Subject: Radiator for our outdoor transformers

We build oil-filled transformers and need a panel radiator for them, 1,000 a year. In still air, with no fan or pump, it must shed at least 4.5 kW with the oil 50 K above the air. Oil reaches 105 °C at 1 bar. Each radiator gets a 2.5 bar leak test for 30 minutes.

Keep it within 1,450 mm of the lower valve's face, 510 mm wide and 190 kg dry. A cable duct crosses above: beyond 1,050 mm out, nothing may stand higher than 880 mm above our base.

All positions below run out from the valve face and sideways from its centre, looking out from the tank. The valve takes a DN 80 flange to IEC 60076-22-2, centred 165 mm above the base. The base has two M16 holes 192 mm out, 120 mm apart. Our upper elbow has a bellows and carries no weight. Its flange is 14 mm thick, brings its own O-ring and sits face down at 1,116 mm. Its 84 x 50 mm port is 204 out, 130 right. It bolts with M30 at 78 out, 77 right, and M12 at 338 out, 186 right and at 193 out, 60 right. A removable tie bar from our tank jogs in past the free end. From 1,175 mm out it lies flat, 40 x 10 mm, centred 202 left, top at 655 mm. It must steady the radiator against 300 N sideways.

Crews need a vent and a drain within reach at the outer end, closed by G 1/2 plugs. Filling must leave no trapped air, and draining no more than half a litre of oil. Drained, the radiator must hang upright from two lifting points while one man steers it with up to 300 N.

Your works presses and welds sheet steel. Plan on one set of large press tools, and on seams that a hand torch can reach.

---

**How much surface 4.5 kW needs**

Trade ratings for fins in still air give about 450 W/m² at 50 K, less 4% for a long bank. So 4.5 kW needs 4,500 / (450 x 0.96) = 10.4 m². The rating is uncertain, so I choose 24 hollow fins, 450 mm wide, with lengths from 815 down to 470 mm. Their flat faces give 24 x 2 x 0.45 x 0.6425 = 13.9 m², and the gabled ends and pressed flutes bring that to about 15 m². Fins 380 mm wide would give about 12.6 m². That is enough by the trade rating, but a plain sum of convection and radiation finds only 4.0 to 4.2 kW for them. By the same sum, twenty of the wide fins would shed about 4.1 kW.

Fins 520 mm wide would need fewer pieces but don't fit the 510 mm width. The pitch is 45 mm and a fin is 11.4 mm thick, which leaves 33.6 mm for rising air. A 55 mm pitch would take the radiator to about 1,500 mm, past the limit. A 35 mm pitch would narrow the air's way by 30%.

**A top that falls away under the duct**

The elbow wants oil at 1,116 mm, while the duct allows only 880 mm at the outer end. One answer is a low, level top header. Under 880 mm its fins could be 605 mm long, which gives 13.1 m² instead of 13.9. It would also need a tall riser to the elbow, and air would lie along it wherever the base isn't true.

I slope the header instead. Each fin is 15 mm shorter than the one before, a fall of 18.4 degrees. A step of 10 mm would leave the header at about 886 mm where the duct begins, which fails. With 15 mm, the highest point beyond 1,050 mm is the steering block, at 790 mm. Air now climbs to the tank end by itself.

**Thin fins that don't balloon**

Each fin is two half-shells of 1.2 mm DC01 steel, seam welded round a flat 10 mm rim. Sheet of 1.5 mm would add 15 x 0.3 x 7.85 = 35 kg and bring the radiator to about 220 kg, over the limit.

Thin sheet needs ties. Twelve flutes at 35 mm pitch leave eleven lands where the shells touch, and these are spot welded every 35 mm. As a flat clamped strip, the wall between lands sees 0.25 x 35² / (2 x 1.2²) = 106 MPa in the leak test. Right beside a spot I estimate about twice that, close to the sheet's yield.

The lands stop short of both ends, so a chamber there spreads the oil over all the flutes. Its wall spans up to about 50 mm without a tie, so it is stressed about as highly as the sheet beside a spot.

**Headers and their ports**

Both headers are 88.9 x 3.2 mm pipe in S235. Hoop stress in the leak test is only 0.25 x 88.9 / (2 x 3.2) = 3.5 MPa. Every fin is saddled on both pipes and opens through a port 6 mm wide, 60 mm long above and 70 mm below. That is over 340 mm² each. At 62 mm the lower ports would hold back nearly half a litre when the radiator is drained. The port is 1.5 mm narrower than the fin's mouth on each side. In the sloping pipe the ports are curved, because an upright fin meets the pipe along a curve.

**Meeting the elbow, 130 mm to one side**

A 100 x 70 x 4 mm box tube leans out from the top header to an oval 14 mm flange that faces up. The window under it reaches almost to the pipe's crest, so air in the header can pass into the neck. The neck's upper wall ends along the flange's edge, where a torch reaches the seam from above.

The M30 stud screws into a boss welded under the flange. The near M12 is a weld stud, so no hole enters the oil. The far M12 bolt passes through a slotted loop whose top lies 14 mm below the sealing face. A 14 mm collar, carried on the weld stud until installation, fills that step. An arched 4 mm stay props the flange on the first two fins. Their edges lie outside the flange, so the stay's inner wing runs in under it.

**Filling and emptying**

The vent is in the low end of the top header and the drain nipple in the end of the bottom header, both at the outer end. These two aren't enough. The nipple sits on the pipe's axis, so about 1,890 mm² x 1,190 mm = 2.2 litres would stay below its bore. I add a sump plug under the bottom header, and an air release in the upper header's high end. All four openings take the same G 1/2 plug on a copper ring.

**Standing, hanging and being steered**

The centre of mass lies about 570 mm out, beyond the foot. Filled, the radiator weighs 185 kg plus 49 litres of oil, about 2.2 kN. The foot is a cross plate on a bolted sole, with two leaning struts whose soles are centred 327 mm out. Its plates are 8 mm thick, since 10 mm would add 2 kg to a radiator that is close to its limit. If the outlet gave no help, the two M16 bolts would hold 2.2 x (570 - 327) / (327 - 192) = 4.0 kN, only about 13 MPa over their 2 x 157 mm². A foot under the centre of mass would stand alone, but the base offers bolts only at 192 mm.

For lifting, one sling takes an eye nut on the M30 stud. The other takes an 18 mm eye in the bracket arm on the top header's low end. The line between them passes over the centre of mass. Either point is sized for the whole 185 x 9.81 = 1.8 kN.

The same arm carries an upright plate with the tie-bar hook, and a post with a ribbed steel block to push on. The bracket stands 3 mm clear of the last fin, so that thin wall takes no load from it.

Rods of 8 mm along both sides and flat strips under the fins hold the pitch.

**One die set for 48,000 half-shells**

At 1,000 radiators a year the half-shells justify press tools, but only one set. Because the flutes are straight and every length differs by 15 mm, equal spacers in the die make all 24 lengths. The flutes are shallow, with 25 degree flanks. The end cap is a small draw.

Everything else avoids large tools. Plates are laser cut and some are folded; pipe, tube and bar are sawn; sockets, nipple, boss and post are turned. The outlet flange is faced, grooved and drilled before welding, so no chips fall into the oil space.

**Bought parts**

These are the DIN 908 plugs and copper rings, a 105 x 5 mm nitrile O-ring, the M12 weld stud with its dome nut, a rivet and an M6 screw.

**Order of welding**

The shells are welded into fins. The fins stand on the bottom header in a comb jig, tallest first, and each saddle is welded along with the lower rods. Meanwhile the loose top header gets its neck, ends, arm and inlet flange, since a loose pipe can be turned to the torch. It is then laid into the fins. Outlet, stay, remaining rods, strips, foot and bracket follow. After the leak test come drying, flushing, varnish inside and paint outside. The buffer with its block, the M30 stud, the plugs and the seal go on last.

**Verdicts against the brief**

The changes asked for below, above all to the upper ports and the air release, are still missing from the model that follows, and they hold up its release.

- Heat, 4.5 kW: to be tested. The trade rating gives 15 x 450 x 0.96 = 6.5 kW. A plain sum of convection and radiation gives less: for fins 380 mm wide only about 4.0 to 4.2 kW, which would miss. That is why the fins have two flutes more. The bank's flanks radiate about 1.3 m² x 330 W/m² = 0.4 kW whatever the width, so at 450 mm the low sum is 3.6 x 450 / 380 + 0.4 = 4.7 kW. A trial bank must prove the width before the press tools are cut.
- 1 bar service: met by estimate, at about 87 MPa beside a spot weld, against the 140 MPa yield that DC01 is sure to have. 2.5 bar for 30 minutes: to be tested, with the sheet near yield there, at about 217 MPa, and past that sure figure. Sheet with a higher least yield must be ordered, or the spans shortened.
- 105 °C: the metals meet it; the nitrile seal's life is to be tested, and fluororubber must replace it if it falls short.
- Outdoors: not shown. The paint system must be specified, and the M30 stud, which is only blackened, needs a zinc coat.
- Reach, 1,450 mm: met, 1,272 mm. Width, 510 mm: met, 237 + 241 = 478 mm over the left strut's sole and the stay's boss.
- Duct, 880 mm: met, 790 mm.
- Dry mass, 190 kg: met as drawn, 185 kg, but the first radiator must be weighed. Paint takes about 2 of the last 5 kg, and the fins' sheet, about 141 kg, would use up the rest if it ran 2% thick, so it must be ordered to average no more than 1.22 mm.
- Valve, base and elbow positions: met at nominal sizes. The outlet flange is drawn to IEC 60076-22-2, with 18 mm holes on a 160 mm circle. Shims take up a base that lies low; one that lies high isn't allowed for. The buyer must state the base's tolerance, and the foot be shortened by it.
- Tie bar: it fits, with 6 mm of play each side, so the end can sway that far before the bar holds it. A bar that sits any lower meets the rivet's head, which leaves only about 1 mm on that side. The rivet must be made flush there, and liners in the hook must take up the play. The 300 N is to be tested. The last fin reaches 225 mm to the left, so its clearance from the bar's jog must be checked.
- Vent and drain at the outer end, with G 1/2 plugs: met, 1,267 and 1,241 mm out. But that vent can't release the air above it, which leaves 96 mm out, at the tank end. Whether crews can reach that plug must be asked of the buyer.
- No trapped air: missed. I estimate that some 80 millilitres stay in the fins' upper corners, beside the ports, and a few more under the header's crest. The last half litre or so, in the neck, leaves through the inlet. The upper ports must run on, with narrowing ends, to the top of those corners, and a bent tube in the air release must draw the air from the crest. The ports' outlines have to be worked out so that the welds still close round them.
- Half a litre left after draining: to be tested. I estimate 0.3 litres in the fins' lower corners.
- Hanging upright from two points: to be tested on the first radiator. Steering at 300 N: to be tested. Bending reaches about 111 MPa at the arm's root while it also bears a full sling load, and a push high on the block twists the arm as well.
- One large press set: met, by the spacers, with loose inserts for the extra pips on the last fin's outer face. Torch access: to be tested at the saddles, which lie in gaps of 33.6 mm.
- 1,000 a year: the processes suit it; hours are not costed.

The price of the short foot is that the radiator can't stand alone. It stays in its slings until outlet and sole are bolted. For transport and storage it must be strapped to a timber cradle that also bears the outer end of the strips under the fins, beyond the centre of mass, so that it can't tip. The straps may come off only once the slings are taut.

design.py (build123d, millimetres) builds the pieces and their assembly, and ends with product, the parts list, where each made piece names the folder of its shop programs. Its other words: bodies: what moves as one, the first standing still; joins: how the copies of a body hold; joints: a tree, each at 0 in the pose drawn; stops: copies that meet at the end of a range; order: each copy with the way it comes from, and how far; show: about six seconds of the product at work; stands: false if it is held, hung or bolted down; mounted: what a wall, door or bench holds; comes_out: pulls right out; part_of: the larger machine; yearly: how many are made in a year; spec: the ratings, loads, sizes and flows of such a product; tools: tool points with their payload; fills: oil, gas, sand, potting or vacuum in a vessel, not drawn.

FILE: design.py
"""Pressed-steel transformer radiator: 24 graded fins between a level and a sloping header."""
import math
from functools import cache

from build123d import *


FINS, PITCH, STEP = 24, 45, 15  # each fin is one STEP shorter than the one before
WIDTH, TALLEST = 450, 815  # a fin's length counts from shoulder to shoulder
GABLE, SHOULDER, CORNER_R = 34, 30, 4  # both ends rise to the header between level shoulders
SHEET, DEPTH, RAMP = 1.2, 4.5, 25  # a half-shell's pressing; its shallow creases have no radius
SEAM, CHAMBER_R = 10, 16  # the welded rim, and the corners of the oil space
FLUTES, FLUTE_PITCH, LAND, LAND_END = 12, 35, 6, 40  # the shells touch on the lands, which take spot welds of 5.5 every 35
PIP_D, PIP_H, PIP_END = 14, 1.5, 30  # pressed pips: two rows on the outer face, elsewhere in the upper corners
BASE = 190  # the lower shoulders above the floor

PIPE_D, PIPE_WALL = 88.9, 3.2  # DN 80 welded pipe, IS 1239 light, which runs no larger
LOW_OUT, TOP_OUT = 25, 40  # header centres beyond the shoulders
TOP_SLOT, LOW_SLOT, SLOT_W = 60, 70, 6  # a header's port into each fin, 1.5 inside the fin's mouth
TOP_BACK, TOP_OVER, LOW_OVER = 10, 56, 30  # headers past the end fins
SCRIBE, SCRIBE_D, SCRIBE_FROM = 0.3, 12, 130  # a line along the top header's side, by which its ports are turned onto the fins
COVER_D, COVER_T = 85, 4
PORT_D, PILOT_D, PILOT_L = 28, 27.8, 3  # every socket has a pilot in its port
CAP_T, CAP_H, CAP_R, CAP_PLAY = 2.5, 26, 5, 0.2  # drawn cap over the top header's low end

# Outlet: DN 80 radiator flange of IEC 60076-22-2
OUTLET_X, OUTLET_W, OUTLET_R, FLANGE_T = -130, 150, 18, 14
OUTLET_CIRCLE, OUTLET_HOLE, OUTLET_BORE, SET_BACK = 160, 18, 89.3, 5
ORING_BORE, ORING_CORD, GROOVE_D, GROOVE_W, GROOVE_H = 105, 5, 107, 7, 3.8  # the ring is stretched 2% and squeezed 24%

# Inlet: an oval flange that faces up, on a neck that leans out of the top header. The port lies midway between the large
# stud and an M12 bolt through the loop. The mate, 14 thick with an O-ring, ends a loose elbow with a bellows
INLET_AT, INLET_TURN, INLET_RISE = (38, -110), -26, 57
INLET_HALF = [(168, -38), (168, 38), (92, 74), (-92, 74)]  # half of its corners
INLET_R, INLET_EDGE = 35, 2
LENS_AT, LENS_L, LENS_W, LENS_TURN = (41, -2), 88, 50, 32  # the oil port
STUD_AT, STUD_D, STUD_PITCH, STUD_L = (-95, -10), 30, 3.5, 52
WELL_D, BOSS_SEAT_D, BOSS_SEAT_H = 54, 53.5, 3  # the stud stands in a well
BOSS_D, BOSS_H, WEEP_D, WEEP_R = 66, 27, 5, 21  # its tapped boss under the flange, with a hole that drains the well
RELIEF_D, RELIEF_W, TIP_D, TIP_H = 25, 3, 10, 4
PIN_AT, PIN_D, PIN_PITCH, PIN_L, BEAD_D, BEAD_H = (0, 56), 12, 1.75, 25, 14, 4.5  # M12 weld stud, ISO 13918 RD: no hole enters the oil
COLLAR_D, COLLAR_BORE = 32, 14.5
NECK_W, NECK_H, NECK_WALL, NECK_R = 100, 70, 4, 8
NECK_AT, NECK_LEAN = 51, 57  # its upper wall ends along the flange's edge, where the seam lies open from above
WINDOW, WINDOW_LEAN = (84, 60, 18), 48  # reaches the header's crest
LOOP_AT, LOOP_TURN, LOOP_T, LOOP_SLOT = (186, 6), 25, 12, (40, 14)
LOOP_L, LOOP_W, LOOP_R, LOOP_TIP = 76, 72, 28, 20
STAY_T, STAY_LAP, STAY_BACK, STAY_FOOT, STAY_TOP, STAY_REACH = 4, 24, 8, 24, 39, 107  # props the flange on the first two fins, whose edges lie outside it
ARCH_W, ARCH_H, STAY_DROP = 28, 60, 44
BUTTON_D, BUTTON_H, BUTTON_R, BUTTON_X, BUTTON_DOWN = 28, 12, 3, 16, 32

# Four plugs: vent and drain nipple on the headers' ends, air release at the highest point, sump at the lowest
PLUG_D, PLUG_PITCH, PLUG_L, PLUG_CORE = 20.955, 1.814, 14, 19.15  # G 1/2, ISO 228
PLUG_COLLAR, PLUG_COLLAR_H, PLUG_KEY, PLUG_KEY_H, RING_BORE, RING_T = 26, 4, 10, 7.5, 21.2, 1.5
VENT_D, VENT_L, SPIGOT_D, SPIGOT_L = 54, 36, 32, 8
RING_SEAT_D, RING_SEAT_H, LEAD_D, LEAD_ANGLE, PLUG_THREAD = 26.4, 4, 30, 30, 16  # a cone leads the hanging ring into its seat
SOCKET_D, SOCKET_L, SUMP_BACK = 32, 28, 24  # the sump's socket stands back from the bottom header's end
AIR_R, AIR_TURN = 22, 27  # the air release, high in the blind cover and clear of the flange
NOTCHES, NOTCH_W, NOTCH_H, NOTCH_R = 4, 8, 4, 25
DRAIN_D, DRAIN_L, NOSE_D, NOSE_L, DRAIN_DEPTH = 50, 34, 41, 8, 10
RIBS, RIB_D, RIB_L, RIB_R = 24, 4, 12, 25.5
CHAMFER = 1

# Bracing, alike on both sides
ROD_D, ROD_OVER = 8, 8
EAR_W, EAR_H = 20, 3  # the rods lie half sunk in ears of the fins' edges, so that their seats stop short of the seam weld
LOWER_ROD, UPPER_ROD, SHORT_ROD = (240, range(FINS)), (450, range(FINS - 1)), (418, range(FINS - 2, FINS))  # height, fins
RAIL_W, RAIL_T = 30, 8  # edge strips under the lower shoulders
GUARD_W, GUARD_H, GUARD_T, GUARD_L, GUARD_DOWN = 40, 20, 3, 35, 22

# Foot under the tall end
SOLE_X, SOLE_W, SOLE_L, FOOT_T, FOOT_R = 62, 100, 410, 8, 6
SOLE_SLOT, SOLE_BOLTS = (30, 18), 120  # two M16 hold it on shims on the transformer's base
WEB_TOP, WEB_FOOT = 446, 396
STRUT_X, STRUT_W, STRUT_H, STRUT_WALL, STRUT_R, STRUT_LEAN = 197, 50, 70, 3, 5, 32
PAD_L, PAD_W, PAD_VENT = 98, 86, 12  # a notch, open to the back, vents and drains the strut
HOOD_T, HOOD_L, HOOD_LIP = 4, 68, 40

# Tie bracket, at the far upper shoulder of the shortest fin
ARM_AT, ARM_T, ARM_UNDER, ARM_ROOT, ARM_TIP = 13, 10, 15, (33, 36), 9  # its link to the top header is one tapered plate
EYE_AT, EYE_D = (94, 4), 18  # lifting eye: the centre of mass lies under the line from here to the large stud
FIN_GAP = 3  # the bracket puts no load on the fin's thin wall
UPRIGHT_Y, UPRIGHT_T, UPRIGHT_BACK, UPRIGHT_FRONT, UPRIGHT_UP, UPRIGHT_DOWN = 165, 6, 8, 44, 112, 75
UPRIGHT_OVER = 9  # above the last fin's shoulder, clear of its gable
HOOK_T, HOOK_W, HOOK_X, HOOK_TOP, HOOK_SPAN, HOOK_LEG, HOOK_LIP = 5, 34, 27, 4, 62, 38, 58
RIVET_D, RIVET_HOLE, RIVET_Z = 8, 8.4, -22
SCREW_D, SCREW_L, SCREW_Z, SCREW_HOLE, SCREW_CORE, SCREW_THREAD, SCREW_DRILL = 6, 16, 100, 6.6, 5, 14, 19
POST_D, POST_X, POST_H, POST_FLAT = 32, 23, 62, 14
SLEEVE_D, SLEEVE_L, STEM_D, STEM_HOLE = 28, 48, 10, 10.5  # the stem goes through the hook, so the post can't swivel
CHEEK_W, CHEEK_H, CHEEK_OUT = 24, 56, 38
GRIP_W, GRIP_H, GRIP_T, GRIP_R, GRIP_Y, GRIP_Z = 36, 64, 28, 7, 191, 98
GRIP_SLOTS, GRIP_PITCH, GRIP_SLOT = 8, 6.5, (24, 3, 3)
DIMPLE_D, DIMPLE_H = 4, 2  # in the tops of post and ribbed block

SLOPE = math.degrees(math.atan2(STEP, PITCH))
RUN = math.hypot(PITCH, STEP)  # fin to fin along the top header
CROWN = SHEET + DEPTH
OUTER_SHELL = (FINS - 1, 1)
END_X = (FINS - 1) * PITCH
END_Z = BASE + TALLEST - (FINS - 1) * STEP
LOW_Z, TOP_Z = BASE - LOW_OUT, BASE + TALLEST + TOP_OUT
LOW_FROM, LOW_TO = OUTLET_X + SET_BACK, END_X + LOW_OVER
TOP_TO = (FINS - 1) * RUN + TOP_OVER
INLET_Z = TOP_Z + INLET_RISE
NECK_BEVEL = NECK_LEAN - WINDOW_LEAN
NECK_FROM = math.sqrt(PIPE_D**2 / 4 - ((NECK_H / 2 - NECK_WALL) / math.cos(math.radians(NECK_BEVEL))) ** 2)
ROD_Y = WIDTH / 2 + EAR_H
RAIL_Y, RAIL_Z = (WIDTH + ROD_D) / 2, BASE - RAIL_T  # a rail's outer edge and underside
RAIL_L = END_X + ROD_OVER + SHEET
STRUT_Y, STRUT_RISE = RAIL_Y - STRUT_H / 2, RAIL_Z - HOOD_T - FOOT_T
HOOD_X = STRUT_X - STRUT_RISE * math.tan(math.radians(STRUT_LEAN)) + STRUT_W / 2 / math.cos(math.radians(STRUT_LEAN))
STAY_H = INLET_Z - BASE - TALLEST
STAY_BEND, STAY_Y = PITCH + STAY_T, -WIDTH / 2 - STAY_T
STAY_LEGS = (-STAY_H - STAY_LAP, -STAY_H - STAY_LAP - STEP)
UP = (Align.CENTER, Align.CENTER, Align.MIN)
DOWN = (Align.CENTER, Align.CENTER, Align.MAX)

TOP = Location((0, 0, TOP_Z), (0, SLOPE, 0))
NECK_SEAT = Location((NECK_AT, 0, 0), (WINDOW_LEAN, 0, 0))
NECK = TOP * NECK_SEAT * Location((0, 0, NECK_FROM), (NECK_BEVEL, 0, 0))
BLIND = TOP * Location((-TOP_BACK, 0, 0), (0, -90, AIR_TURN))
INLET = Location((*INLET_AT, INLET_Z), (0, 0, INLET_TURN))
VENT = TOP * Location((TOP_TO + CAP_R + CAP_T, 0, 0), (0, 90, 0))
DRAIN = Location((LOW_TO + COVER_T, 0, LOW_Z), (0, 90, 0))
OUTLET = Location((OUTLET_X + FLANGE_T, 0, LOW_Z), (0, -90, 0))
SOCKETS = {"air": BLIND * Pos(AIR_R, 0, COVER_T), "sump": Location((LOW_TO - SUMP_BACK, 0, LOW_Z - PIPE_D / 2), (180, 0, 0))}
SEATS = {"vent": VENT * Pos(Z=VENT_L + SPIGOT_L - RING_SEAT_H),
         **{name: place * Pos(Z=SOCKET_L - RING_SEAT_H) for name, place in SOCKETS.items()},
         "drain": DRAIN * Pos(Z=DRAIN_L + NOSE_L - DRAIN_DEPTH)}
ARM = TOP * Location(Plane.YZ.offset((FINS - 1) * RUN + ARM_AT))
BRACKET = Location((END_X, UPRIGHT_Y + UPRIGHT_T, END_Z))


def fin_length(fin):
    return TALLEST - fin * STEP


def rod_length(rod):
    return (len(rod[1]) - 1) * PITCH + 2 * ROD_OVER


def gabled(length):
    """The six corners of a fin without its shoulders."""
    drop = GABLE * SHOULDER / (WIDTH / 2 - SHOULDER)
    half = [(0, -GABLE), (WIDTH / 2, drop), (WIDTH / 2, length - drop)]
    return half + [(-x, length - y) for x, y in half]


def pips(length, outer):
    flutes = [(n - (FLUTES - 1) / 2) * FLUTE_PITCH for n in range(FLUTES)]
    if outer:
        return [(x, y) for x in flutes if abs(x) > PIPE_D / 2 for y in (PIP_END, length - PIP_END)]
    return [(x, length - PIP_END) for x in (flutes[0], flutes[-1])]


@cache
def fin_form(length, outer, lift):
    """A block whose top is a half-shell's oil side (lift 0) or air side (lift SHEET)."""
    spread = lift * math.tan(math.radians(RAMP / 2))
    flank = DEPTH / math.tan(math.radians(RAMP))
    with BuildPart() as form:
        with Locations((0, length / 2, lift)):
            Box(WIDTH + 80, length + 2 * GABLE + 80, 40, align=DOWN)
        with BuildSketch(Plane.XY.offset(lift)) as chamber:
            Polygon(*gabled(length), align=None)
            offset(amount=spread - SEAM, kind=Kind.INTERSECTION)
            fillet(chamber.vertices(), CHAMBER_R + spread)
        extrude(amount=DEPTH, taper=90 - RAMP)
        with BuildSketch(Plane.XY.offset(lift + DEPTH)):  # lands between the flutes
            with Locations((0, length / 2)), GridLocations(FLUTE_PITCH, 0, FLUTES - 1, 1):
                SlotCenterToCenter(length - 2 * LAND_END, LAND + 2 * (flank - spread), rotation=90)
        extrude(amount=-DEPTH, taper=90 - RAMP, mode=Mode.SUBTRACT)
        with Locations((0, 0, lift + DEPTH)), Locations(*pips(length, outer)):
            Cone(PIP_D / 2 + spread, PIP_D / 2 + spread - flank * PIP_H / DEPTH, PIP_H, align=UP)
    return form.part


@cache
def pressing(fin, outer):
    """A half-shell with its lower saddle: x across, y up from the lower shoulders, z out from the seam."""
    length = fin_length(fin)
    seats = [(0, height) for height, fins in (LOWER_ROD, UPPER_ROD, SHORT_ROD) if fin in fins]
    air, oil = fin_form(length, outer, SHEET), fin_form(length, outer, 0)
    with BuildPart() as shell:
        with BuildSketch():
            with Locations((0, length / 2)):
                RectangleRounded(WIDTH, length, CORNER_R)
            Polygon(*gabled(length), align=None)
            with Locations((0, -LOW_OUT)):
                Circle(PIPE_D / 2, mode=Mode.SUBTRACT)
            with Locations(*seats):
                RectangleRounded(2 * ROD_Y, EAR_W, CORNER_R)
                with GridLocations(2 * ROD_Y, 0, 2, 1):
                    Circle(ROD_D / 2, mode=Mode.SUBTRACT)
        extrude(amount=2 * CROWN)
        add(air, mode=Mode.INTERSECT)
        add(oil, mode=Mode.SUBTRACT)
    return shell.part


def saddle(side):
    """The trimmed edge on which the sloping header lies, from the upper shoulders: deepest in a front shell's crown."""
    gable, points = math.atan2(GABLE, WIDTH / 2 - SHOULDER), []
    for x in range(-44, 45, 2):
        y = on_seam = TOP_OUT - math.sqrt(PIPE_D**2 / 4 - x**2) * RUN / PITCH
        for _ in range(3):  # the edge climbs the chamber's ramp
            past_seam = (GABLE - y) * math.cos(gable) - abs(x) * math.sin(gable) - SEAM
            raised = min(max(past_seam * math.tan(math.radians(RAMP)), 0), DEPTH)
            y = on_seam - side * (raised + SHEET * (side > 0)) * STEP / PITCH
        points.append((x, y))
    return points


def make_shell(fin, side):
    """Side 1 is a fin's front, -1 its back; they differ in the trim of the upper saddle."""
    pressed, edge = pressing(fin, (fin, side) == OUTER_SHELL), saddle(side)
    with BuildPart() as shell:
        add(pressed)
        with BuildSketch(Pos(Y=fin_length(fin))):
            with BuildLine():
                Spline(*edge)
                Polyline(edge[-1], (0, TOP_OUT), edge[0])
            make_face()
        extrude(amount=2 * CROWN, mode=Mode.SUBTRACT)
    return shell.part


def header_pipe(start, end):
    """A pipe along x; its seam lies underneath, where the ports are cut."""
    with BuildPart() as pipe:
        with BuildSketch(Plane.YZ.offset(start)), Locations(Rot(Z=-90)):
            Circle(PIPE_D / 2)
            Circle(PIPE_D / 2 - PIPE_WALL, mode=Mode.SUBTRACT)
        extrude(amount=end - start)
    return pipe.part


def port_arc():
    """The middle line of a port in the top header, which curves to follow its upright fin round the pipe."""
    end = (TOP_SLOT - SLOT_W) / 2
    return Edge.make_three_point_arc(*[(STEP / PITCH * math.sqrt(PIPE_D**2 / 4 - y**2), y) for y in (-end, 0, end)])


def make_top_header():
    pipe = header_pipe(-TOP_BACK, TOP_TO)
    with BuildPart() as header:
        add(pipe)
        with BuildSketch(), GridLocations(RUN, 0, FINS, 1, align=Align.MIN):
            SlotArc(port_arc(), SLOT_W)
        extrude(amount=PIPE_D, dir=(0, 0, -1), mode=Mode.SUBTRACT)
        with BuildSketch(Plane(NECK_SEAT)):
            RectangleRounded(*WINDOW)
        extrude(amount=PIPE_D, mode=Mode.SUBTRACT)
        with Locations((SCRIBE_FROM, SCRIBE - (PIPE_D + SCRIBE_D) / 2, 0)):
            Sphere(SCRIBE_D / 2, mode=Mode.SUBTRACT)
            Cylinder(SCRIBE_D / 2, TOP_TO, rotation=(0, 90, 0), align=UP, mode=Mode.SUBTRACT)
    return header.part


def make_bottom_header():
    pipe = header_pipe(LOW_FROM, LOW_TO)
    with BuildPart() as header:
        add(pipe)
        with BuildSketch(), GridLocations(PITCH, 0, FINS, 1, align=Align.MIN):
            SlotOverall(LOW_SLOT, SLOT_W, rotation=90)
        extrude(amount=-PIPE_D, mode=Mode.SUBTRACT)
        with Locations((LOW_TO - SUMP_BACK, 0)):
            Cylinder(PORT_D / 2, PIPE_D, align=UP, mode=Mode.SUBTRACT)
    return header.part


def make_disc(d, height, bore, off_centre=0):
    """Covers, collar, sleeve and sealing ring."""
    with BuildPart() as disc:
        Cylinder(d / 2, height, align=UP)
        with Locations((off_centre, 0)):
            Hole(bore / 2)
    return disc.part


def cap_form(wall):
    """The end cap's inside (wall 0) or outside (wall CAP_T)."""
    with BuildPart() as form:
        with Locations((0, 0, -CAP_H)):
            Cylinder(PIPE_D / 2 + CAP_PLAY + wall, CAP_H - CAP_T + wall, align=UP)
        fillet(form.edges().group_by(Axis.Z)[-1], CAP_R + wall)
    return form.part


def make_end_cap():
    outside, inside = cap_form(CAP_T), cap_form(0)
    with BuildPart() as cap:
        add(outside)
        add(inside, mode=Mode.SUBTRACT)
        Hole(PORT_D / 2)
    return cap.part


def port_profile(seat):
    """Radius and height of a plug's lead-in and ring seat, from the mouth inward."""
    lead = (LEAD_D - RING_SEAT_D) / 2 / math.tan(math.radians(LEAD_ANGLE))
    return [(LEAD_D / 2, 0), (RING_SEAT_D / 2, -lead), (RING_SEAT_D / 2, -seat)]


def socket_body(d, length, seat):
    """Round bar with a pilot, bored and tapped G 1/2 under a ring seat of that depth."""
    tapped, end = -seat - PLUG_THREAD, -length - PILOT_L
    with BuildPart() as body:
        Cylinder(d / 2, length, align=UP)
        Cylinder(PILOT_D / 2, PILOT_L, align=DOWN)
        with BuildSketch(Plane.XZ), Locations((0, length)):
            Polygon((0, 0), *port_profile(seat), (PLUG_D / 2, -seat), (PLUG_D / 2, tapped),
                    (PLUG_CORE / 2, tapped), (PLUG_CORE / 2, end), (0, end), align=None)
        revolve(mode=Mode.SUBTRACT)
    return body.part


def make_plug_socket():
    return socket_body(SOCKET_D, SOCKET_L, RING_SEAT_H)


def make_vent_socket():
    body = socket_body(SPIGOT_D, VENT_L + SPIGOT_L, RING_SEAT_H)
    with BuildPart() as socket:
        Cylinder(VENT_D / 2, VENT_L, align=UP)
        chamfer(socket.edges().group_by(Axis.Z)[-1], CHAMFER)
        Hole(LEAD_D / 2)
        add(body)
        with BuildSketch(Plane.XY.offset(VENT_L)):  # notches for a spanner that holds against the plug
            with PolarLocations(NOTCH_R + NOTCH_W / 2, NOTCHES, 45):
                SlotCenterToCenter(NOTCH_W, NOTCH_W)
        extrude(amount=-NOTCH_H, mode=Mode.SUBTRACT)
    return socket.part


def make_drain_nipple():
    body = socket_body(NOSE_D, DRAIN_L + NOSE_L, DRAIN_DEPTH)  # the plug sits inside the bore
    with BuildPart() as nipple:
        Cylinder(DRAIN_D / 2, DRAIN_L, align=UP)
        chamfer(nipple.edges().group_by(Axis.Z)[-1], CHAMFER)
        Hole(LEAD_D / 2)
        add(body)
        chamfer(nipple.edges().group_by(Axis.Z)[-1].sort_by(SortBy.RADIUS)[-1], CHAMFER)
        with Locations((0, 0, DRAIN_L)), PolarLocations(RIB_R, RIBS):  # ribs for a wrench that holds against the plug
            Cylinder(RIB_D / 2, RIB_L, align=DOWN, mode=Mode.SUBTRACT)
    return nipple.part


def outlet_outline():
    with BuildSketch() as outline:
        RectangleRounded(OUTLET_W, OUTLET_W, OUTLET_R)
        Circle(OUTLET_BORE / 2, mode=Mode.SUBTRACT)
    return outline.sketch


def make_outlet_flange():
    outline = outlet_outline()
    with BuildPart() as flange:
        extrude(outline, FLANGE_T)
        with BuildSketch(Plane.XY.offset(FLANGE_T)):
            Circle(GROOVE_D / 2 + GROOVE_W)
            Circle(GROOVE_D / 2, mode=Mode.SUBTRACT)
        extrude(amount=-GROOVE_H, mode=Mode.SUBTRACT)
        with PolarLocations(OUTLET_CIRCLE / 2, 4, 45):
            Hole(OUTLET_HOLE / 2)
    return flange.part


def make_neck():
    """Box tube, saddled on the header and mitred under the inlet flange."""
    seat = NECK.inverse() * TOP * NECK_SEAT
    with BuildPart() as neck:
        with BuildSketch():
            RectangleRounded(NECK_W, NECK_H, NECK_R)
            offset(amount=-NECK_WALL, mode=Mode.SUBTRACT)
        extrude(amount=2 * NECK_W, both=True)
        split(bisect_by=Plane(seat).offset(NECK_FROM), keep=Keep.TOP)
        split(bisect_by=Plane(NECK.inverse() * INLET), keep=Keep.BOTTOM)
        with Locations(seat):
            Cylinder(PIPE_D / 2, 2 * NECK_W, rotation=(0, 90, 0), mode=Mode.SUBTRACT)
    return neck.part


def inlet_outline():
    with BuildSketch() as outline:
        Polygon(*INLET_HALF, *[(-x, -y) for x, y in INLET_HALF], align=None)
        fillet(outline.vertices(), INLET_R)
        with BuildSketch(mode=Mode.PRIVATE) as lens:
            with BuildLine():
                for way in (1, -1):
                    ThreePointArc((way * LENS_L / 2, 0), (0, way * LENS_W / 2), (-way * LENS_L / 2, 0))
            make_face()
            fillet(lens.vertices(), 8)
        with Locations(Location(LENS_AT, LENS_TURN)):
            add(lens.sketch, mode=Mode.SUBTRACT)
        with Locations(STUD_AT):
            Circle(WELL_D / 2, mode=Mode.SUBTRACT)
    return outline.sketch


def make_inlet_flange():
    outline = inlet_outline()
    with BuildPart() as flange:
        extrude(outline, FLANGE_T)
        chamfer(flange.faces().sort_by(Axis.Z)[-1].outer_wire().edges(), INLET_EDGE)
    return flange.part


def make_stud_boss():
    with BuildPart() as boss:
        Cylinder(BOSS_D / 2, BOSS_H, align=DOWN)
        Cylinder(BOSS_SEAT_D / 2, BOSS_SEAT_H, align=UP)
        Hole(STUD_D / 2)
        with Locations((-WEEP_R, 0)):
            Hole(WEEP_D / 2)
    return boss.part


def make_stud():
    with BuildPart() as stud:
        Cylinder(RELIEF_D / 2, BOSS_H + RELIEF_W, align=DOWN)
        with Locations((0, 0, STUD_L)):
            Cylinder(STUD_D / 2, STUD_L + BOSS_H, align=DOWN)
            chamfer(stud.edges().group_by(Axis.Z)[-1], (STUD_D - RELIEF_D) / 2)
            Cylinder(TIP_D / 2, TIP_H, align=UP)
            chamfer(stud.edges().group_by(Axis.Z)[-1], 2 * CHAMFER)
    return stud.part


def make_loop():
    """From the middle of its bolt slot."""
    with BuildPart() as loop:
        with BuildSketch():
            with Locations((LOOP_TIP - LOOP_L / 2, 0)):
                RectangleRounded(LOOP_L, LOOP_W, LOOP_R)
            SlotOverall(*LOOP_SLOT, rotation=90, mode=Mode.SUBTRACT)
        extrude(amount=LOOP_T)
    return loop.part


def stay_side():
    """The stay's arched wing, on the edges of the first two fins; from the start of its bend, top edge at 0."""
    back, arch = -STAY_BEND - STAY_BACK, (PITCH - ARCH_W) / 2 - STAY_BEND
    first, second = STAY_LEGS
    with BuildSketch() as side:
        with BuildLine():
            Polyline((arch + ARCH_W, first), (arch + ARCH_W, second), (0, second), (0, 0), (back, 0), (back, first), (arch, first))
            RadiusArc((arch, first), (arch + ARCH_W / 2, first + ARCH_H), 2 * ARCH_H)
            RadiusArc((arch + ARCH_W / 2, first + ARCH_H), (arch + ARCH_W, first), 2 * ARCH_H)
        make_face()
        fillet(side.vertices().group_by(Axis.Y)[-2], STAY_T)
        fillet(side.vertices().group_by(Axis.Y)[-1].sort_by(Axis.X)[0], 4 * STAY_T)
    return side.sketch


def stay_front():
    """The stay's other wing, which arches in under the neck; from the end of its bend."""
    foot, low = STAY_FOOT - 2 * STAY_T, STAY_LEGS[1]
    tip = (STAY_REACH, STAY_LEGS[0] + ARCH_H)
    with BuildSketch() as front:
        with BuildLine():
            Polyline(tip, (STAY_REACH, -STAY_DROP), (STAY_TOP, 0), (0, 0), (0, low), (foot, low))
            RadiusArc((foot, low), tip, STAY_REACH)
        make_face()
    return front.sketch


def make_stay():
    side, front = stay_side(), stay_front()
    with BuildPart() as stay:
        with BuildSketch(Plane.XZ.offset(STAY_T)):
            add(side)
        extrude(amount=STAY_T)
        with BuildSketch(Plane.YZ.offset(STAY_T)):
            add(front)
        extrude(amount=STAY_T)
        with BuildSketch(Plane.YZ), Locations((-1.5 * STAY_T, 0)):
            Rectangle(STAY_T, -STAY_LEGS[1], align=(Align.CENTER, Align.MAX))
        revolve(axis=Axis.Z, revolution_arc=90)
    return stay.part


def make_button():
    with BuildPart() as button:
        Cylinder(BUTTON_D / 2, BUTTON_H, align=UP)
        fillet(button.edges().group_by(Axis.Z)[-1], BUTTON_R)
    return button.part


def make_rod(rod):
    with BuildPart() as bar:
        with BuildSketch(Plane.YZ):
            Circle(ROD_D / 2)
        extrude(amount=rod_length(rod))
    return bar.part


def make_rail():
    with BuildPart() as rail:
        with BuildSketch(Plane.YZ):
            Rectangle(RAIL_W, RAIL_T)
        extrude(amount=RAIL_L)
    return rail.part


def make_guard():
    with BuildPart() as guard:
        with BuildSketch():
            Rectangle(GUARD_W, GUARD_T, align=Align.MIN)
            Rectangle(GUARD_T, GUARD_H, align=Align.MIN)
        extrude(amount=GUARD_L / 2, both=True)
    return guard.part


def make_sole():
    with BuildPart() as sole:
        with BuildSketch():
            RectangleRounded(SOLE_W, SOLE_L, FOOT_R)
            with GridLocations(0, SOLE_BOLTS, 1, 2):
                SlotOverall(*SOLE_SLOT, mode=Mode.SUBTRACT)
        extrude(amount=FOOT_T)
    return sole.part


def make_strut_sole():
    with BuildPart() as sole:
        with BuildSketch():
            RectangleRounded(PAD_L, PAD_W, FOOT_R)
            SlotCenterPoint((-PAD_L / 2, 0), (-STRUT_W / 2, 0), PAD_VENT, mode=Mode.SUBTRACT)
        extrude(amount=FOOT_T)
    return sole.part


def make_web():
    """The foot's cross plate, from the bottom header's centre."""
    low, high = FOOT_T - LOW_Z, RAIL_Z - LOW_Z
    with BuildPart() as web:
        with BuildSketch():
            Polygon((-WEB_FOOT / 2, low), (WEB_FOOT / 2, low), (WEB_TOP / 2, high), (-WEB_TOP / 2, high), align=None)
            SlotCenterPoint((0, high), (0, 0), OUTLET_BORE, mode=Mode.SUBTRACT)  # cradles the header
        extrude(amount=FOOT_T)
    return web.part


def make_strut():
    level = Plane.XY.rotated((0, STRUT_LEAN, 0))
    with BuildPart() as strut:
        with BuildSketch():
            RectangleRounded(STRUT_W, STRUT_H, STRUT_R)
            offset(amount=-STRUT_WALL, mode=Mode.SUBTRACT)
        extrude(amount=2 * STRUT_RISE, both=True)
        split(bisect_by=level, keep=Keep.TOP)
        split(bisect_by=level.offset(STRUT_RISE), keep=Keep.BOTTOM)
    return strut.part


def make_hood():
    """Shuts the strut's upper end, and sheds rain over its slanted face."""
    with BuildPart() as hood:
        Box(HOOD_L, STRUT_H, HOOD_T, align=(Align.MAX, Align.CENTER, Align.MIN))
        revolve(hood.faces().sort_by(Axis.X)[-1], Axis((0, 0, -HOOD_T), (0, 1, 0)), 90 - STRUT_LEAN)
        extrude(hood.faces().filter_by(GeomType.PLANE).sort_by(Axis.X)[-1], HOOD_LIP)
    return hood.part


def make_arm():
    """Carries the bracket; from the top header's centre."""
    with BuildPart() as arm:
        with BuildSketch():
            Polygon((0, -ARM_UNDER), (UPRIGHT_Y, -ARM_UNDER), (UPRIGHT_Y, ARM_TIP), ARM_ROOT, align=None)
            Circle(PIPE_D / 2, mode=Mode.SUBTRACT)
            with Locations(EYE_AT):
                Circle(EYE_D / 2, mode=Mode.SUBTRACT)
        extrude(amount=ARM_T)
    return arm.part


def make_upright():
    back = CROWN + FIN_GAP
    with BuildPart() as upright:
        with BuildSketch() as outline:
            Polygon((-UPRIGHT_BACK, UPRIGHT_OVER), (back, UPRIGHT_OVER), (back, 16 - UPRIGHT_DOWN), (HOOK_X, -UPRIGHT_DOWN), (UPRIGHT_FRONT, -UPRIGHT_DOWN),
                    (UPRIGHT_FRONT, UPRIGHT_UP), (-UPRIGHT_BACK, UPRIGHT_UP), align=None)
            fillet(outline.vertices().group_by(Axis.Y)[0] + outline.vertices().group_by(Axis.Y)[-1], 4)
            with Locations((HOOK_X, RIVET_Z)):
                Circle(RIVET_HOLE / 2, mode=Mode.SUBTRACT)
            with Locations((POST_X, SCREW_Z)):
                Circle(SCREW_HOLE / 2, mode=Mode.SUBTRACT)
        extrude(amount=UPRIGHT_T)
    return upright.part


def make_hook():
    """Its top lies at z = 0; it hangs over a flat tie bar that runs out from the tank."""
    with BuildPart() as hook:
        with BuildSketch(Plane.YZ) as section:
            Polygon((0, 0), (0, -HOOK_LEG), (HOOK_T, -HOOK_LEG), (HOOK_T, -HOOK_T), (HOOK_SPAN - HOOK_T, -HOOK_T),
                    (HOOK_SPAN - HOOK_T, -HOOK_LIP), (HOOK_SPAN, -HOOK_LIP), (HOOK_SPAN, 0), align=None)
            fillet(section.vertices().group_by(Axis.Y)[-2], HOOK_T)
            fillet(section.vertices().group_by(Axis.Y)[-1], 2 * HOOK_T)
        extrude(amount=HOOK_W / 2, both=True)
        with BuildSketch(Plane.XZ), Locations((0, RIVET_Z - HOOK_TOP)):
            Circle(RIVET_HOLE / 2)
        extrude(amount=-HOOK_T, mode=Mode.SUBTRACT)
        with Locations((POST_X - HOOK_X, POST_FLAT)):
            Hole(STEM_HOLE / 2)
    return hook.part


def make_cheek():
    with BuildPart() as cheek:
        with BuildSketch() as outline:
            Polygon((-HOOK_W / 2, 0), (HOOK_W / 2, 0), (CHEEK_W / 2, CHEEK_H), (-CHEEK_W / 2, CHEEK_H), align=None)
            fillet(outline.vertices().group_by(Axis.Y)[-1], 4)
        extrude(amount=HOOK_T)
    return cheek.part


def make_post():
    with BuildPart() as post:
        Cylinder(POST_D / 2, POST_H, align=UP)
        split(bisect_by=Plane.XZ.offset(POST_FLAT), keep=Keep.BOTTOM)
        Cylinder(STEM_D / 2, SLEEVE_L + HOOK_T, align=DOWN)
        chamfer(post.edges().group_by(Axis.Z)[0], CHAMFER)
        with Locations(Location((0, -POST_FLAT, SCREW_Z - HOOK_TOP - SLEEVE_L), (90, 0, 0))):
            CounterBoreHole(SCREW_CORE / 2, SCREW_D / 2, SCREW_THREAD, SCREW_DRILL)
        with Locations((0, 0, POST_H)):
            Hole(DIMPLE_D / 2, DIMPLE_H)
    return post.part


def make_grip():
    length, width, depth = GRIP_SLOT
    with BuildPart() as grip:
        with BuildSketch():
            RectangleRounded(GRIP_H, GRIP_W, GRIP_R)
        extrude(amount=GRIP_T)
        with BuildSketch(Plane.XY.offset(GRIP_T)), GridLocations(GRIP_PITCH, 0, GRIP_SLOTS, 1):
            SlotOverall(length, width, rotation=90)
        extrude(amount=-depth, mode=Mode.SUBTRACT)
        with Locations(grip.faces().sort_by(Axis.X)[0]):
            Hole(DIMPLE_D / 2, DIMPLE_H)
    return grip.part


def make_plug():
    with BuildPart() as plug:
        Cylinder(PLUG_D / 2, PLUG_L, align=DOWN)
        chamfer(plug.edges().group_by(Axis.Z)[0], 0.7 * PLUG_PITCH)
        with BuildSketch():  # the undercut where the thread runs out
            Circle(PLUG_D / 2 + 1)
            Circle(PLUG_D / 2 - 0.8 * PLUG_PITCH, mode=Mode.SUBTRACT)
        extrude(amount=-1.5 * PLUG_PITCH, mode=Mode.SUBTRACT)
        Cylinder(PLUG_COLLAR / 2, PLUG_COLLAR_H, align=UP)
        chamfer(plug.edges().group_by(Axis.Z)[-1], 0.5)
        with BuildSketch(Plane.XY.offset(PLUG_COLLAR_H)):
            RegularPolygon(PLUG_KEY / 2, 6, major_radius=False)
        extrude(amount=-PLUG_KEY_H, mode=Mode.SUBTRACT)
    return plug.part


def make_oring():
    with BuildPart() as ring:
        Torus((ORING_BORE + ORING_CORD) / 2, ORING_CORD / 2)
    return ring.part


def make_small_stud():
    with BuildPart() as stud:
        Cylinder(PIN_D / 2, PIN_L, align=UP)
        Cylinder(BEAD_D / 2, BEAD_H, align=UP)
    return stud.part


def make_dome_nut():
    with BuildPart() as nut:  # DIN 1587 M12
        Cylinder(8.55, 24, align=UP)
        fillet(nut.edges().group_by(Axis.Z)[-1], 8.2)
        with BuildSketch():
            RegularPolygon(9, 6, major_radius=False)
        extrude(amount=9.6)
        Cylinder(PIN_D / 2, 14.4, align=UP, mode=Mode.SUBTRACT)
    return nut.part


def make_screw():
    with BuildPart() as screw:  # ISO 7380 M6
        Cylinder(5.25, 3.3, align=UP)
        fillet(screw.edges().group_by(Axis.Z)[-1], 2.8)
        Cylinder(SCREW_D / 2, SCREW_L, align=DOWN)
        with BuildSketch(Plane.XY.offset(3.3)):
            RegularPolygon(2, 6, major_radius=False)
        extrude(amount=-2, mode=Mode.SUBTRACT)
    return screw.part


def make_rivet():
    grip, head_r, head_h = UPRIGHT_T + HOOK_T, 7, 4.8
    with BuildPart() as rivet:
        with BuildSketch(Plane.XZ):
            with BuildLine():
                RadiusArc((0, head_h), (head_r, 0), 7.5)
                Polyline((head_r, 0), (RIVET_D / 2, 0), (RIVET_D / 2, -grip), (head_r, -grip))
                RadiusArc((head_r, -grip), (0, -grip - head_h), 7.5)
                Line((0, -grip - head_h), (0, head_h))
            make_face()
        revolve()
    return rivet.part


def shell_place(fin, side):
    return Location(Plane((fin * PITCH, 0, BASE), x_dir=(0, side, 0), z_dir=(side, 0, 0)))


def rod_place(rod, side):
    height, fins = rod
    return Pos(fins[0] * PITCH - ROD_OVER, side * ROD_Y, BASE + height)


if __name__ == "__main__":
    SIDES = (-1, 1)
    post_place = BRACKET * Pos(POST_X, POST_FLAT, HOOK_TOP + SLEEVE_L)
    assembly = Compound(children=[
        shell_place(0, -1) * make_shell(0, -1),  # Back shell 01-1
        shell_place(0, 1) * make_shell(0, 1),  # Front shell 01-1
        shell_place(1, -1) * make_shell(1, -1),  # Back shell 02-1
        shell_place(1, 1) * make_shell(1, 1),  # Front shell 02-1
        shell_place(2, -1) * make_shell(2, -1),  # Back shell 03-1
        shell_place(2, 1) * make_shell(2, 1),  # Front shell 03-1
        shell_place(3, -1) * make_shell(3, -1),  # Back shell 04-1
        shell_place(3, 1) * make_shell(3, 1),  # Front shell 04-1
        shell_place(4, -1) * make_shell(4, -1),  # Back shell 05-1
        shell_place(4, 1) * make_shell(4, 1),  # Front shell 05-1
        shell_place(5, -1) * make_shell(5, -1),  # Back shell 06-1
        shell_place(5, 1) * make_shell(5, 1),  # Front shell 06-1
        shell_place(6, -1) * make_shell(6, -1),  # Back shell 07-1
        shell_place(6, 1) * make_shell(6, 1),  # Front shell 07-1
        shell_place(7, -1) * make_shell(7, -1),  # Back shell 08-1
        shell_place(7, 1) * make_shell(7, 1),  # Front shell 08-1
        shell_place(8, -1) * make_shell(8, -1),  # Back shell 09-1
        shell_place(8, 1) * make_shell(8, 1),  # Front shell 09-1
        shell_place(9, -1) * make_shell(9, -1),  # Back shell 10-1
        shell_place(9, 1) * make_shell(9, 1),  # Front shell 10-1
        shell_place(10, -1) * make_shell(10, -1),  # Back shell 11-1
        shell_place(10, 1) * make_shell(10, 1),  # Front shell 11-1
        shell_place(11, -1) * make_shell(11, -1),  # Back shell 12-1
        shell_place(11, 1) * make_shell(11, 1),  # Front shell 12-1
        shell_place(12, -1) * make_shell(12, -1),  # Back shell 13-1
        shell_place(12, 1) * make_shell(12, 1),  # Front shell 13-1
        shell_place(13, -1) * make_shell(13, -1),  # Back shell 14-1
        shell_place(13, 1) * make_shell(13, 1),  # Front shell 14-1
        shell_place(14, -1) * make_shell(14, -1),  # Back shell 15-1
        shell_place(14, 1) * make_shell(14, 1),  # Front shell 15-1
        shell_place(15, -1) * make_shell(15, -1),  # Back shell 16-1
        shell_place(15, 1) * make_shell(15, 1),  # Front shell 16-1
        shell_place(16, -1) * make_shell(16, -1),  # Back shell 17-1
        shell_place(16, 1) * make_shell(16, 1),  # Front shell 17-1
        shell_place(17, -1) * make_shell(17, -1),  # Back shell 18-1
        shell_place(17, 1) * make_shell(17, 1),  # Front shell 18-1
        shell_place(18, -1) * make_shell(18, -1),  # Back shell 19-1
        shell_place(18, 1) * make_shell(18, 1),  # Front shell 19-1
        shell_place(19, -1) * make_shell(19, -1),  # Back shell 20-1
        shell_place(19, 1) * make_shell(19, 1),  # Front shell 20-1
        shell_place(20, -1) * make_shell(20, -1),  # Back shell 21-1
        shell_place(20, 1) * make_shell(20, 1),  # Front shell 21-1
        shell_place(21, -1) * make_shell(21, -1),  # Back shell 22-1
        shell_place(21, 1) * make_shell(21, 1),  # Front shell 22-1
        shell_place(22, -1) * make_shell(22, -1),  # Back shell 23-1
        shell_place(22, 1) * make_shell(22, 1),  # Front shell 23-1
        shell_place(23, -1) * make_shell(23, -1),  # Back shell 24-1
        shell_place(23, 1) * make_shell(23, 1),  # Front shell 24-1
        TOP * make_top_header(),  # Top header-1
        Location((0, 0, LOW_Z), (180, 0, 0)) * make_bottom_header(),  # Bottom header-1
        BLIND * make_disc(COVER_D, COVER_T, PORT_D, AIR_R),  # Blind cover-1
        DRAIN * Pos(Z=-COVER_T) * make_disc(COVER_D, COVER_T, PORT_D),  # Drain cover-1
        VENT * make_end_cap(),  # End cap-1
        VENT * make_vent_socket(),  # Vent socket-1
        DRAIN * make_drain_nipple(),  # Drain nipple-1
        *[place * make_plug_socket() for place in SOCKETS.values()],  # Plug socket
        *[seat * make_disc(PLUG_COLLAR, RING_T, RING_BORE) for seat in SEATS.values()],  # Sealing ring
        *[SEATS[name] * Pos(Z=RING_T) * make_plug() for name in ("vent", *SOCKETS)],  # Plug
        SEATS["drain"] * Pos(Z=RING_T) * make_plug(),  # Black plug-1
        OUTLET * make_outlet_flange(),  # Outlet flange-1
        OUTLET * Pos(Z=FLANGE_T - GROOVE_H + ORING_CORD / 2) * make_oring(),  # Flange seal-1
        NECK * make_neck(),  # Neck-1
        INLET * make_inlet_flange(),  # Inlet flange-1
        INLET * Pos(*STUD_AT) * make_stud_boss(),  # Stud boss-1
        INLET * Pos(*STUD_AT) * make_stud(),  # Flange stud-1
        INLET * Pos(*PIN_AT, FLANGE_T) * make_small_stud(),  # Small stud-1
        INLET * Pos(*PIN_AT, FLANGE_T) * make_disc(COLLAR_D, FLANGE_T, COLLAR_BORE),  # Collar-1
        INLET * Pos(*PIN_AT, 2 * FLANGE_T) * make_dome_nut(),  # Dome nut-1
        INLET * Location((*LOOP_AT, -LOOP_T), (0, 0, LOOP_TURN)) * make_loop(),  # Bolt loop-1
        Pos(STAY_BEND, STAY_Y + 2 * STAY_T, INLET_Z) * make_stay(),  # Stay-1
        Location((BUTTON_X, STAY_Y, INLET_Z - BUTTON_DOWN), (90, 0, 0)) * make_button(),  # Stay boss-1
        *[rod_place(LOWER_ROD, s) * make_rod(LOWER_ROD) for s in SIDES],  # Lower rod
        *[rod_place(UPPER_ROD, s) * make_rod(UPPER_ROD) for s in SIDES],  # Upper rod
        *[rod_place(SHORT_ROD, s) * make_rod(SHORT_ROD) for s in SIDES],  # Short rod
        *[Pos(-ROD_OVER, s * (RAIL_Y - RAIL_W / 2), BASE - RAIL_T / 2) * make_rail() for s in SIDES],  # Edge strip
        *[Location((END_X + SHEET + GUARD_T, s * (RAIL_Y + GUARD_T), BASE - GUARD_DOWN + GUARD_L / 2), (90 + 90 * s, 180, 0)) * make_guard() for s in SIDES],  # Corner guard
        Pos(SOLE_X, 0) * make_sole(),  # Sole-1
        Location(Plane.YZ.offset((PITCH - FOOT_T) / 2)) * Pos(0, LOW_Z) * make_web(),  # Foot web-1
        *[Pos(STRUT_X, s * STRUT_Y) * make_strut_sole() for s in SIDES],  # Strut sole
        *[Location((STRUT_X, s * STRUT_Y, FOOT_T), (0, -STRUT_LEAN, 0)) * make_strut() for s in SIDES],  # Strut
        *[Pos(HOOD_X, s * STRUT_Y, RAIL_Z - HOOD_T) * make_hood() for s in SIDES],  # Strut hood
        ARM * make_arm(),  # Bracket arm-1
        BRACKET * Rot(X=90) * make_upright(),  # Upright-1
        BRACKET * Pos(HOOK_X, 0, HOOK_TOP) * make_hook(),  # Hook-1
        BRACKET * Location((HOOK_X, HOOK_T, RIVET_Z), (-90, 0, 0)) * make_rivet(),  # Rivet-1
        BRACKET * Location((HOOK_X, CHEEK_OUT, HOOK_TOP), (90, 0, 0)) * make_cheek(),  # Cheek-1
        post_place * make_post(),  # Post-1
        post_place * Pos(Z=-SLEEVE_L) * make_disc(SLEEVE_D, SLEEVE_L, STEM_D),  # Buffer sleeve-1
        Location((END_X + POST_X + POST_D / 2, GRIP_Y, END_Z + GRIP_Z), (0, 90, 0)) * make_grip(),  # Ribbed block-1
        BRACKET * Location((POST_X, -UPRIGHT_T, SCREW_Z), (90, 0, 0)) * make_screw(),  # Post screw-1
    ])

PAINT = "#efe6cb paint"  # outside; the oil side is flushed and varnished
PAIRS = [(f"Back shell {n:02}", f"Front shell {n:02}") for n in range(1, FINS + 1)]
SHELLS = [name for pair in PAIRS for name in pair]
STEELWORK = ["Top header", "Bottom header", "Blind cover", "Drain cover", "Vent socket", "Drain nipple", "Plug socket", "Outlet flange", "Neck",
             "Inlet flange", "Collar", "Bolt loop", "Stay", "Stay boss", "Lower rod", "Upper rod", "Short rod", "Edge strip",
             "Corner guard", "Sole", "Foot web", "Strut sole", "Strut", "Strut hood", "Bracket arm", "Upright", "Hook", "Cheek", "Post", "Ribbed block"]


def made(names, material, finish=PAINT, **more):
    return {name: {"folder": name.lower().replace(" ", "_"), "material": material, "finish": finish, **more} for name in names}


def welds(copy, *others):
    return [[copy, other, "weld"] for other in others]


def put(copies, way, travel=60):
    return {"put": copies, "from": [round(c, 6) for c in way], "travel": travel}


SKINS = [f"{name}-1" for name in SHELLS]
X, Y, Z = Vector(1, 0, 0), Vector(0, 1, 0), Vector(0, 0, 1)
DOWNHILL = VENT.z_axis.direction
PLUGS = dict(zip(SEATS, ["Plug-1", "Plug-2", "Plug-3", "Black plug-1"]))
PLUG = {"bought": "screw plug DIN908 G1/2, steel, hexagon socket 10", "material": "mild steel S235", "grams": 46.4,
        "threads": [{"male": True, "d": PLUG_D, "pitch": PLUG_PITCH, "from": [0, 0, -1.5 * PLUG_PITCH], "to": [0, 0, -PLUG_L]}]}
STUD_THREAD = {"d": STUD_D, "pitch": STUD_PITCH, "from": [0, 0, -BOSS_H]}
UNSCREWED = 360 * math.ceil(PLUG_L / PLUG_PITCH)
OIL = {"of": "mineral oil", "bar": 1, "in": list((INLET * Pos(*LENS_AT, FLANGE_T / 2)).position)}

product = {
    "name": "Transformer panel radiator with sloped fins",
    "yearly": 1000,
    "part_of": "oil-filled transformer",
    "stands": False,  # its centre of mass lies beyond the foot: it hangs in its slings until outlet and sole are bolted
    "mounted": ["Outlet flange-1", "Sole-1"],  # the inlet's elbow goes on last, and carries no weight
    "pieces": {
        **made(SHELLS + ["End cap"], "steel DC01"),
        **made(STEELWORK, "mild steel S235"),
        **made(["Stud boss"], "mild steel S235", threads=[{**STUD_THREAD, "male": False, "to": [0, 0, BOSS_SEAT_H]}]),
        **made(["Flange stud"], "mild steel S235", "blackened steel", threads=[{**STUD_THREAD, "male": True, "to": [0, 0, STUD_L]}]),
        **made(["Buffer sleeve"], "rubber CR", "#3c4640 rubber"),
        "Plug": {**PLUG, "finish": PAINT},
        "Black plug": {**PLUG, "finish": "black paint"},
        "Sealing ring": {"bought": "flat sealing ring DIN 7603 21 x 26 x 1.5, copper, for G 1/2", "material": "copper, annealed", "finish": "copper", "grams": 2.4},
        "Flange seal": {"bought": f"ORING {ORING_BORE}x{ORING_CORD}", "material": "rubber NBR"},
        "Small stud": {"bought": f"drawn-arc weld stud M{PIN_D} x {PIN_L}, ISO 13918 RD, A2-50", "material": "stainless steel 304", "finish": "stainless steel", "grams": 20,
                       "threads": [{"male": True, "d": PIN_D, "pitch": PIN_PITCH, "from": [0, 0, BEAD_H], "to": [0, 0, PIN_L]}]},
        "Dome nut": {"bought": f"DIN1587 M{PIN_D}", "finish": "zinc steel"},
        "Rivet": {"bought": f"RIVET {RIVET_D}x{UPRIGHT_T + HOOK_T}", "finish": PAINT},
        "Post screw": {"bought": f"ISO7380 M{SCREW_D}x{SCREW_L}", "finish": "zinc steel"},
    },
    "bodies": {"radiator": [], **{f"{name} plug": [copy] for name, copy in PLUGS.items()}},
    "joints": [{"name": name, "type": "screw", "on": "radiator", "moves": f"{name} plug", "at": list(seat.position), "axis": list(seat.z_axis.direction),
                "pitch": PLUG_PITCH, "range": [0, UNSCREWED], "comes_out": True} for name, seat in SEATS.items()],
    "stops": [{"joint": name, "at": 0, "between": [PLUGS[name], f"Sealing ring-{n}"]} for n, name in enumerate(SEATS, 1)],
    "show": [{"move": dict.fromkeys(pair, turn), "seconds": 1.5} for turn in (UNSCREWED, 0) for pair in (("drain", "sump"), ("vent", "air"))],
    "fills": [{"in": "Bottom header-1", "of": "mineral oil", "litres": 49}],  # the oil fills the fins, the neck and the top header too
    "joins": [
        *welds("Top header-1", "Blind cover-1", "End cap-1", "Neck-1"),  # arc welds, unless said otherwise
        *welds("Bottom header-1", "Drain cover-1", "Plug socket-2", "Outlet flange-1", "Foot web-1"),
        *welds("Blind cover-1", "Plug socket-1"),
        *welds("End cap-1", "Vent socket-1"),
        *welds("Drain cover-1", "Drain nipple-1"),
        *welds("Inlet flange-1", "Neck-1", "Stud boss-1", "Small stud-1", "Bolt loop-1", "Stay-1"),
        *welds("Bracket arm-1", "Top header-1", "Upright-1"),
        *[[f"{back}-1", f"{front}-1", "weld"] for back, front in PAIRS],  # seam welded round the rim, spot welded along the lands
        *welds("Top header-1", *SKINS),  # with inert gas inside, against scale
        *welds("Bottom header-1", *SKINS),
        *welds("Stay-1", "Stay boss-1", *SKINS[:4]),
        *welds("Foot web-1", "Sole-1", "Edge strip-1", "Edge strip-2"),
        *[join for n in (1, 2) for join in (
            *welds(f"Lower rod-{n}", *SKINS),
            *welds(f"Upper rod-{n}", *SKINS[:-2]),
            *welds(f"Short rod-{n}", *SKINS[-3::2]),  # one bead a fin, on its front shell
            *welds(f"Edge strip-{n}", *SKINS, f"Corner guard-{n}", f"Strut hood-{n}"),
            *welds(f"Strut-{n}", f"Strut sole-{n}", f"Strut hood-{n}"))],
        *welds("Upright-1", "Hook-1"),
        *welds("Hook-1", "Cheek-1"),
        *welds("Post-1", "Ribbed block-1"),
        ["Flange stud-1", "Stud boss-1", "glue"],  # thread-locking compound
        ["Post screw-1", "Post-1", "glue"],  # thread-locking compound
        ["Flange seal-1", "Outlet flange-1", "press"],  # it is stretched onto the groove's inner wall
    ],
    "order": [
        {"put": ["Bottom header-1"]},  # in a jig whose combs set each fin over its port, and whose stops set the top header and both flanges
        put(["Plug socket-2"], -Z),
        *[step for n, (back, front) in enumerate(PAIRS, 1) for step in (
            {"group": f"fin {n}", "steps": [{"put": [f"{back}-1"]}, put([f"{front}-1"], X, 20)]},
            put([f"@fin {n}"], Z))],
        put(["Lower rod-1"], -Y),
        put(["Lower rod-2"], Y),
        {"group": "top", "steps": [  # welded on the loose pipe, which turns every seam to the torch
            {"put": ["Top header-1"]},
            put(["Neck-1"], NECK.z_axis.direction),
            put(["Blind cover-1"], -DOWNHILL),
            put(["Plug socket-1"], -DOWNHILL),
            put(["End cap-1"], DOWNHILL),
            put(["Vent socket-1"], DOWNHILL),
            put(["Bracket arm-1"], Y),
            put(["Inlet flange-1"], Z),  # clamped face down on a thick plate, so that it stays flat
            put(["Stud boss-1", "Bolt loop-1"], -Z, 20),
            put(["Small stud-1"], Z)]},
        put(["@top"], Z),
        put(["Drain cover-1"], X),
        put(["Drain nipple-1"], X),
        put(["Outlet flange-1"], -X),
        put(["Stay-1"], -Y, 120),
        put(["Stay boss-1"], -Y),
        put(["Upper rod-1", "Short rod-1"], -Y),
        put(["Upper rod-2", "Short rod-2"], Y),
        put(["Edge strip-1", "Edge strip-2"], -Z),
        put(["Corner guard-1", "Corner guard-2"], X),
        put(["Foot web-1"], -Z, 100),
        put(["Sole-1"], -Z),
        *[step for n in (1, 2) for step in (
            {"group": f"leg {n}", "steps": [{"put": [f"Strut sole-{n}"]}, put([f"Strut-{n}"], Z), put([f"Strut hood-{n}"], Z)]},
            put([f"@leg {n}"], -Z))],
        {"group": "bracket", "steps": [{"put": ["Upright-1"]}, put(["Hook-1"], Y), put(["Rivet-1"], Y, 25), put(["Cheek-1"], Z)]},
        put(["@bracket"], X),  # leak test, drying, flushing, varnish and paint follow; both ports travel blanked
        {"group": "buffer", "steps": [{"put": ["Post-1"]}, put(["Ribbed block-1"], X), put(["Buffer sleeve-1"], -Z)]},  # painted before the sleeve goes on
        put(["@buffer"], Z, 120),
        put(["Post screw-1"], -Y),
        put(["Flange stud-1"], Z),
        put(["Collar-1"], Z),
        put(["Dome nut-1"], Z),
        *[put([copy], seat.z_axis.direction, 30) for n, (name, seat) in enumerate(SEATS.items(), 1) for copy in (f"Sealing ring-{n}", PLUGS[name])],
        put(["Flange seal-1"], -X),
    ],
    "spec": {
        "mates": [["Outlet flange-1", "radiator", [OUTLET_X, 0, LOW_Z], [-1, 0, 0]]],
        "swap": {"pull": [1, 0, 0], "grip": "Bracket arm-1", "live": False, "tools": True,
                 "release": "the inlet's elbow; then, slung from the arm's eye and a DIN 582 M30 eye nut on the large stud, the bolts of outlet and sole"},
        "cooling": "ONAN",
        "watts_lost": 4700,  # by the lower of two sums
        "grams": 185000,  # dry
        "loads": [*[{"in": copy, "bar": 2.5} for copy in ("Top header-1", "Bottom header-1", SKINS[0])],
                  {"on": "Flange stud-1", "newtons": 1820, "way": [0, 0, 1]},  # either sling bears the whole drained radiator
                  {"on": "Bracket arm-1", "newtons": 1820, "way": [0, 0, 1], "at": list((ARM * Pos(*EYE_AT, ARM_T / 2)).position)},
                  {"on": "Bolt loop-1", "newtons": 1600, "way": [0, 0, 1]},  # its half of the O-ring's and the test pressure's push
                  {"on": "Ribbed block-1", "newtons": 300, "way": [-1, 0, 0]},  # by hand
                  {"on": "Hook-1", "newtons": 300, "way": [0, 1, 0]}],
        "flows": [{**OIL, "out": [LOW_FROM + 5, 0, LOW_Z], "bore": 8},
                  *[{**OIL, "out": list((seat * Pos(Z=2 * PLUG_L)).position), "open": {name: UNSCREWED}, "shut": {name: 0}} for name, seat in SEATS.items()]],
    },
}
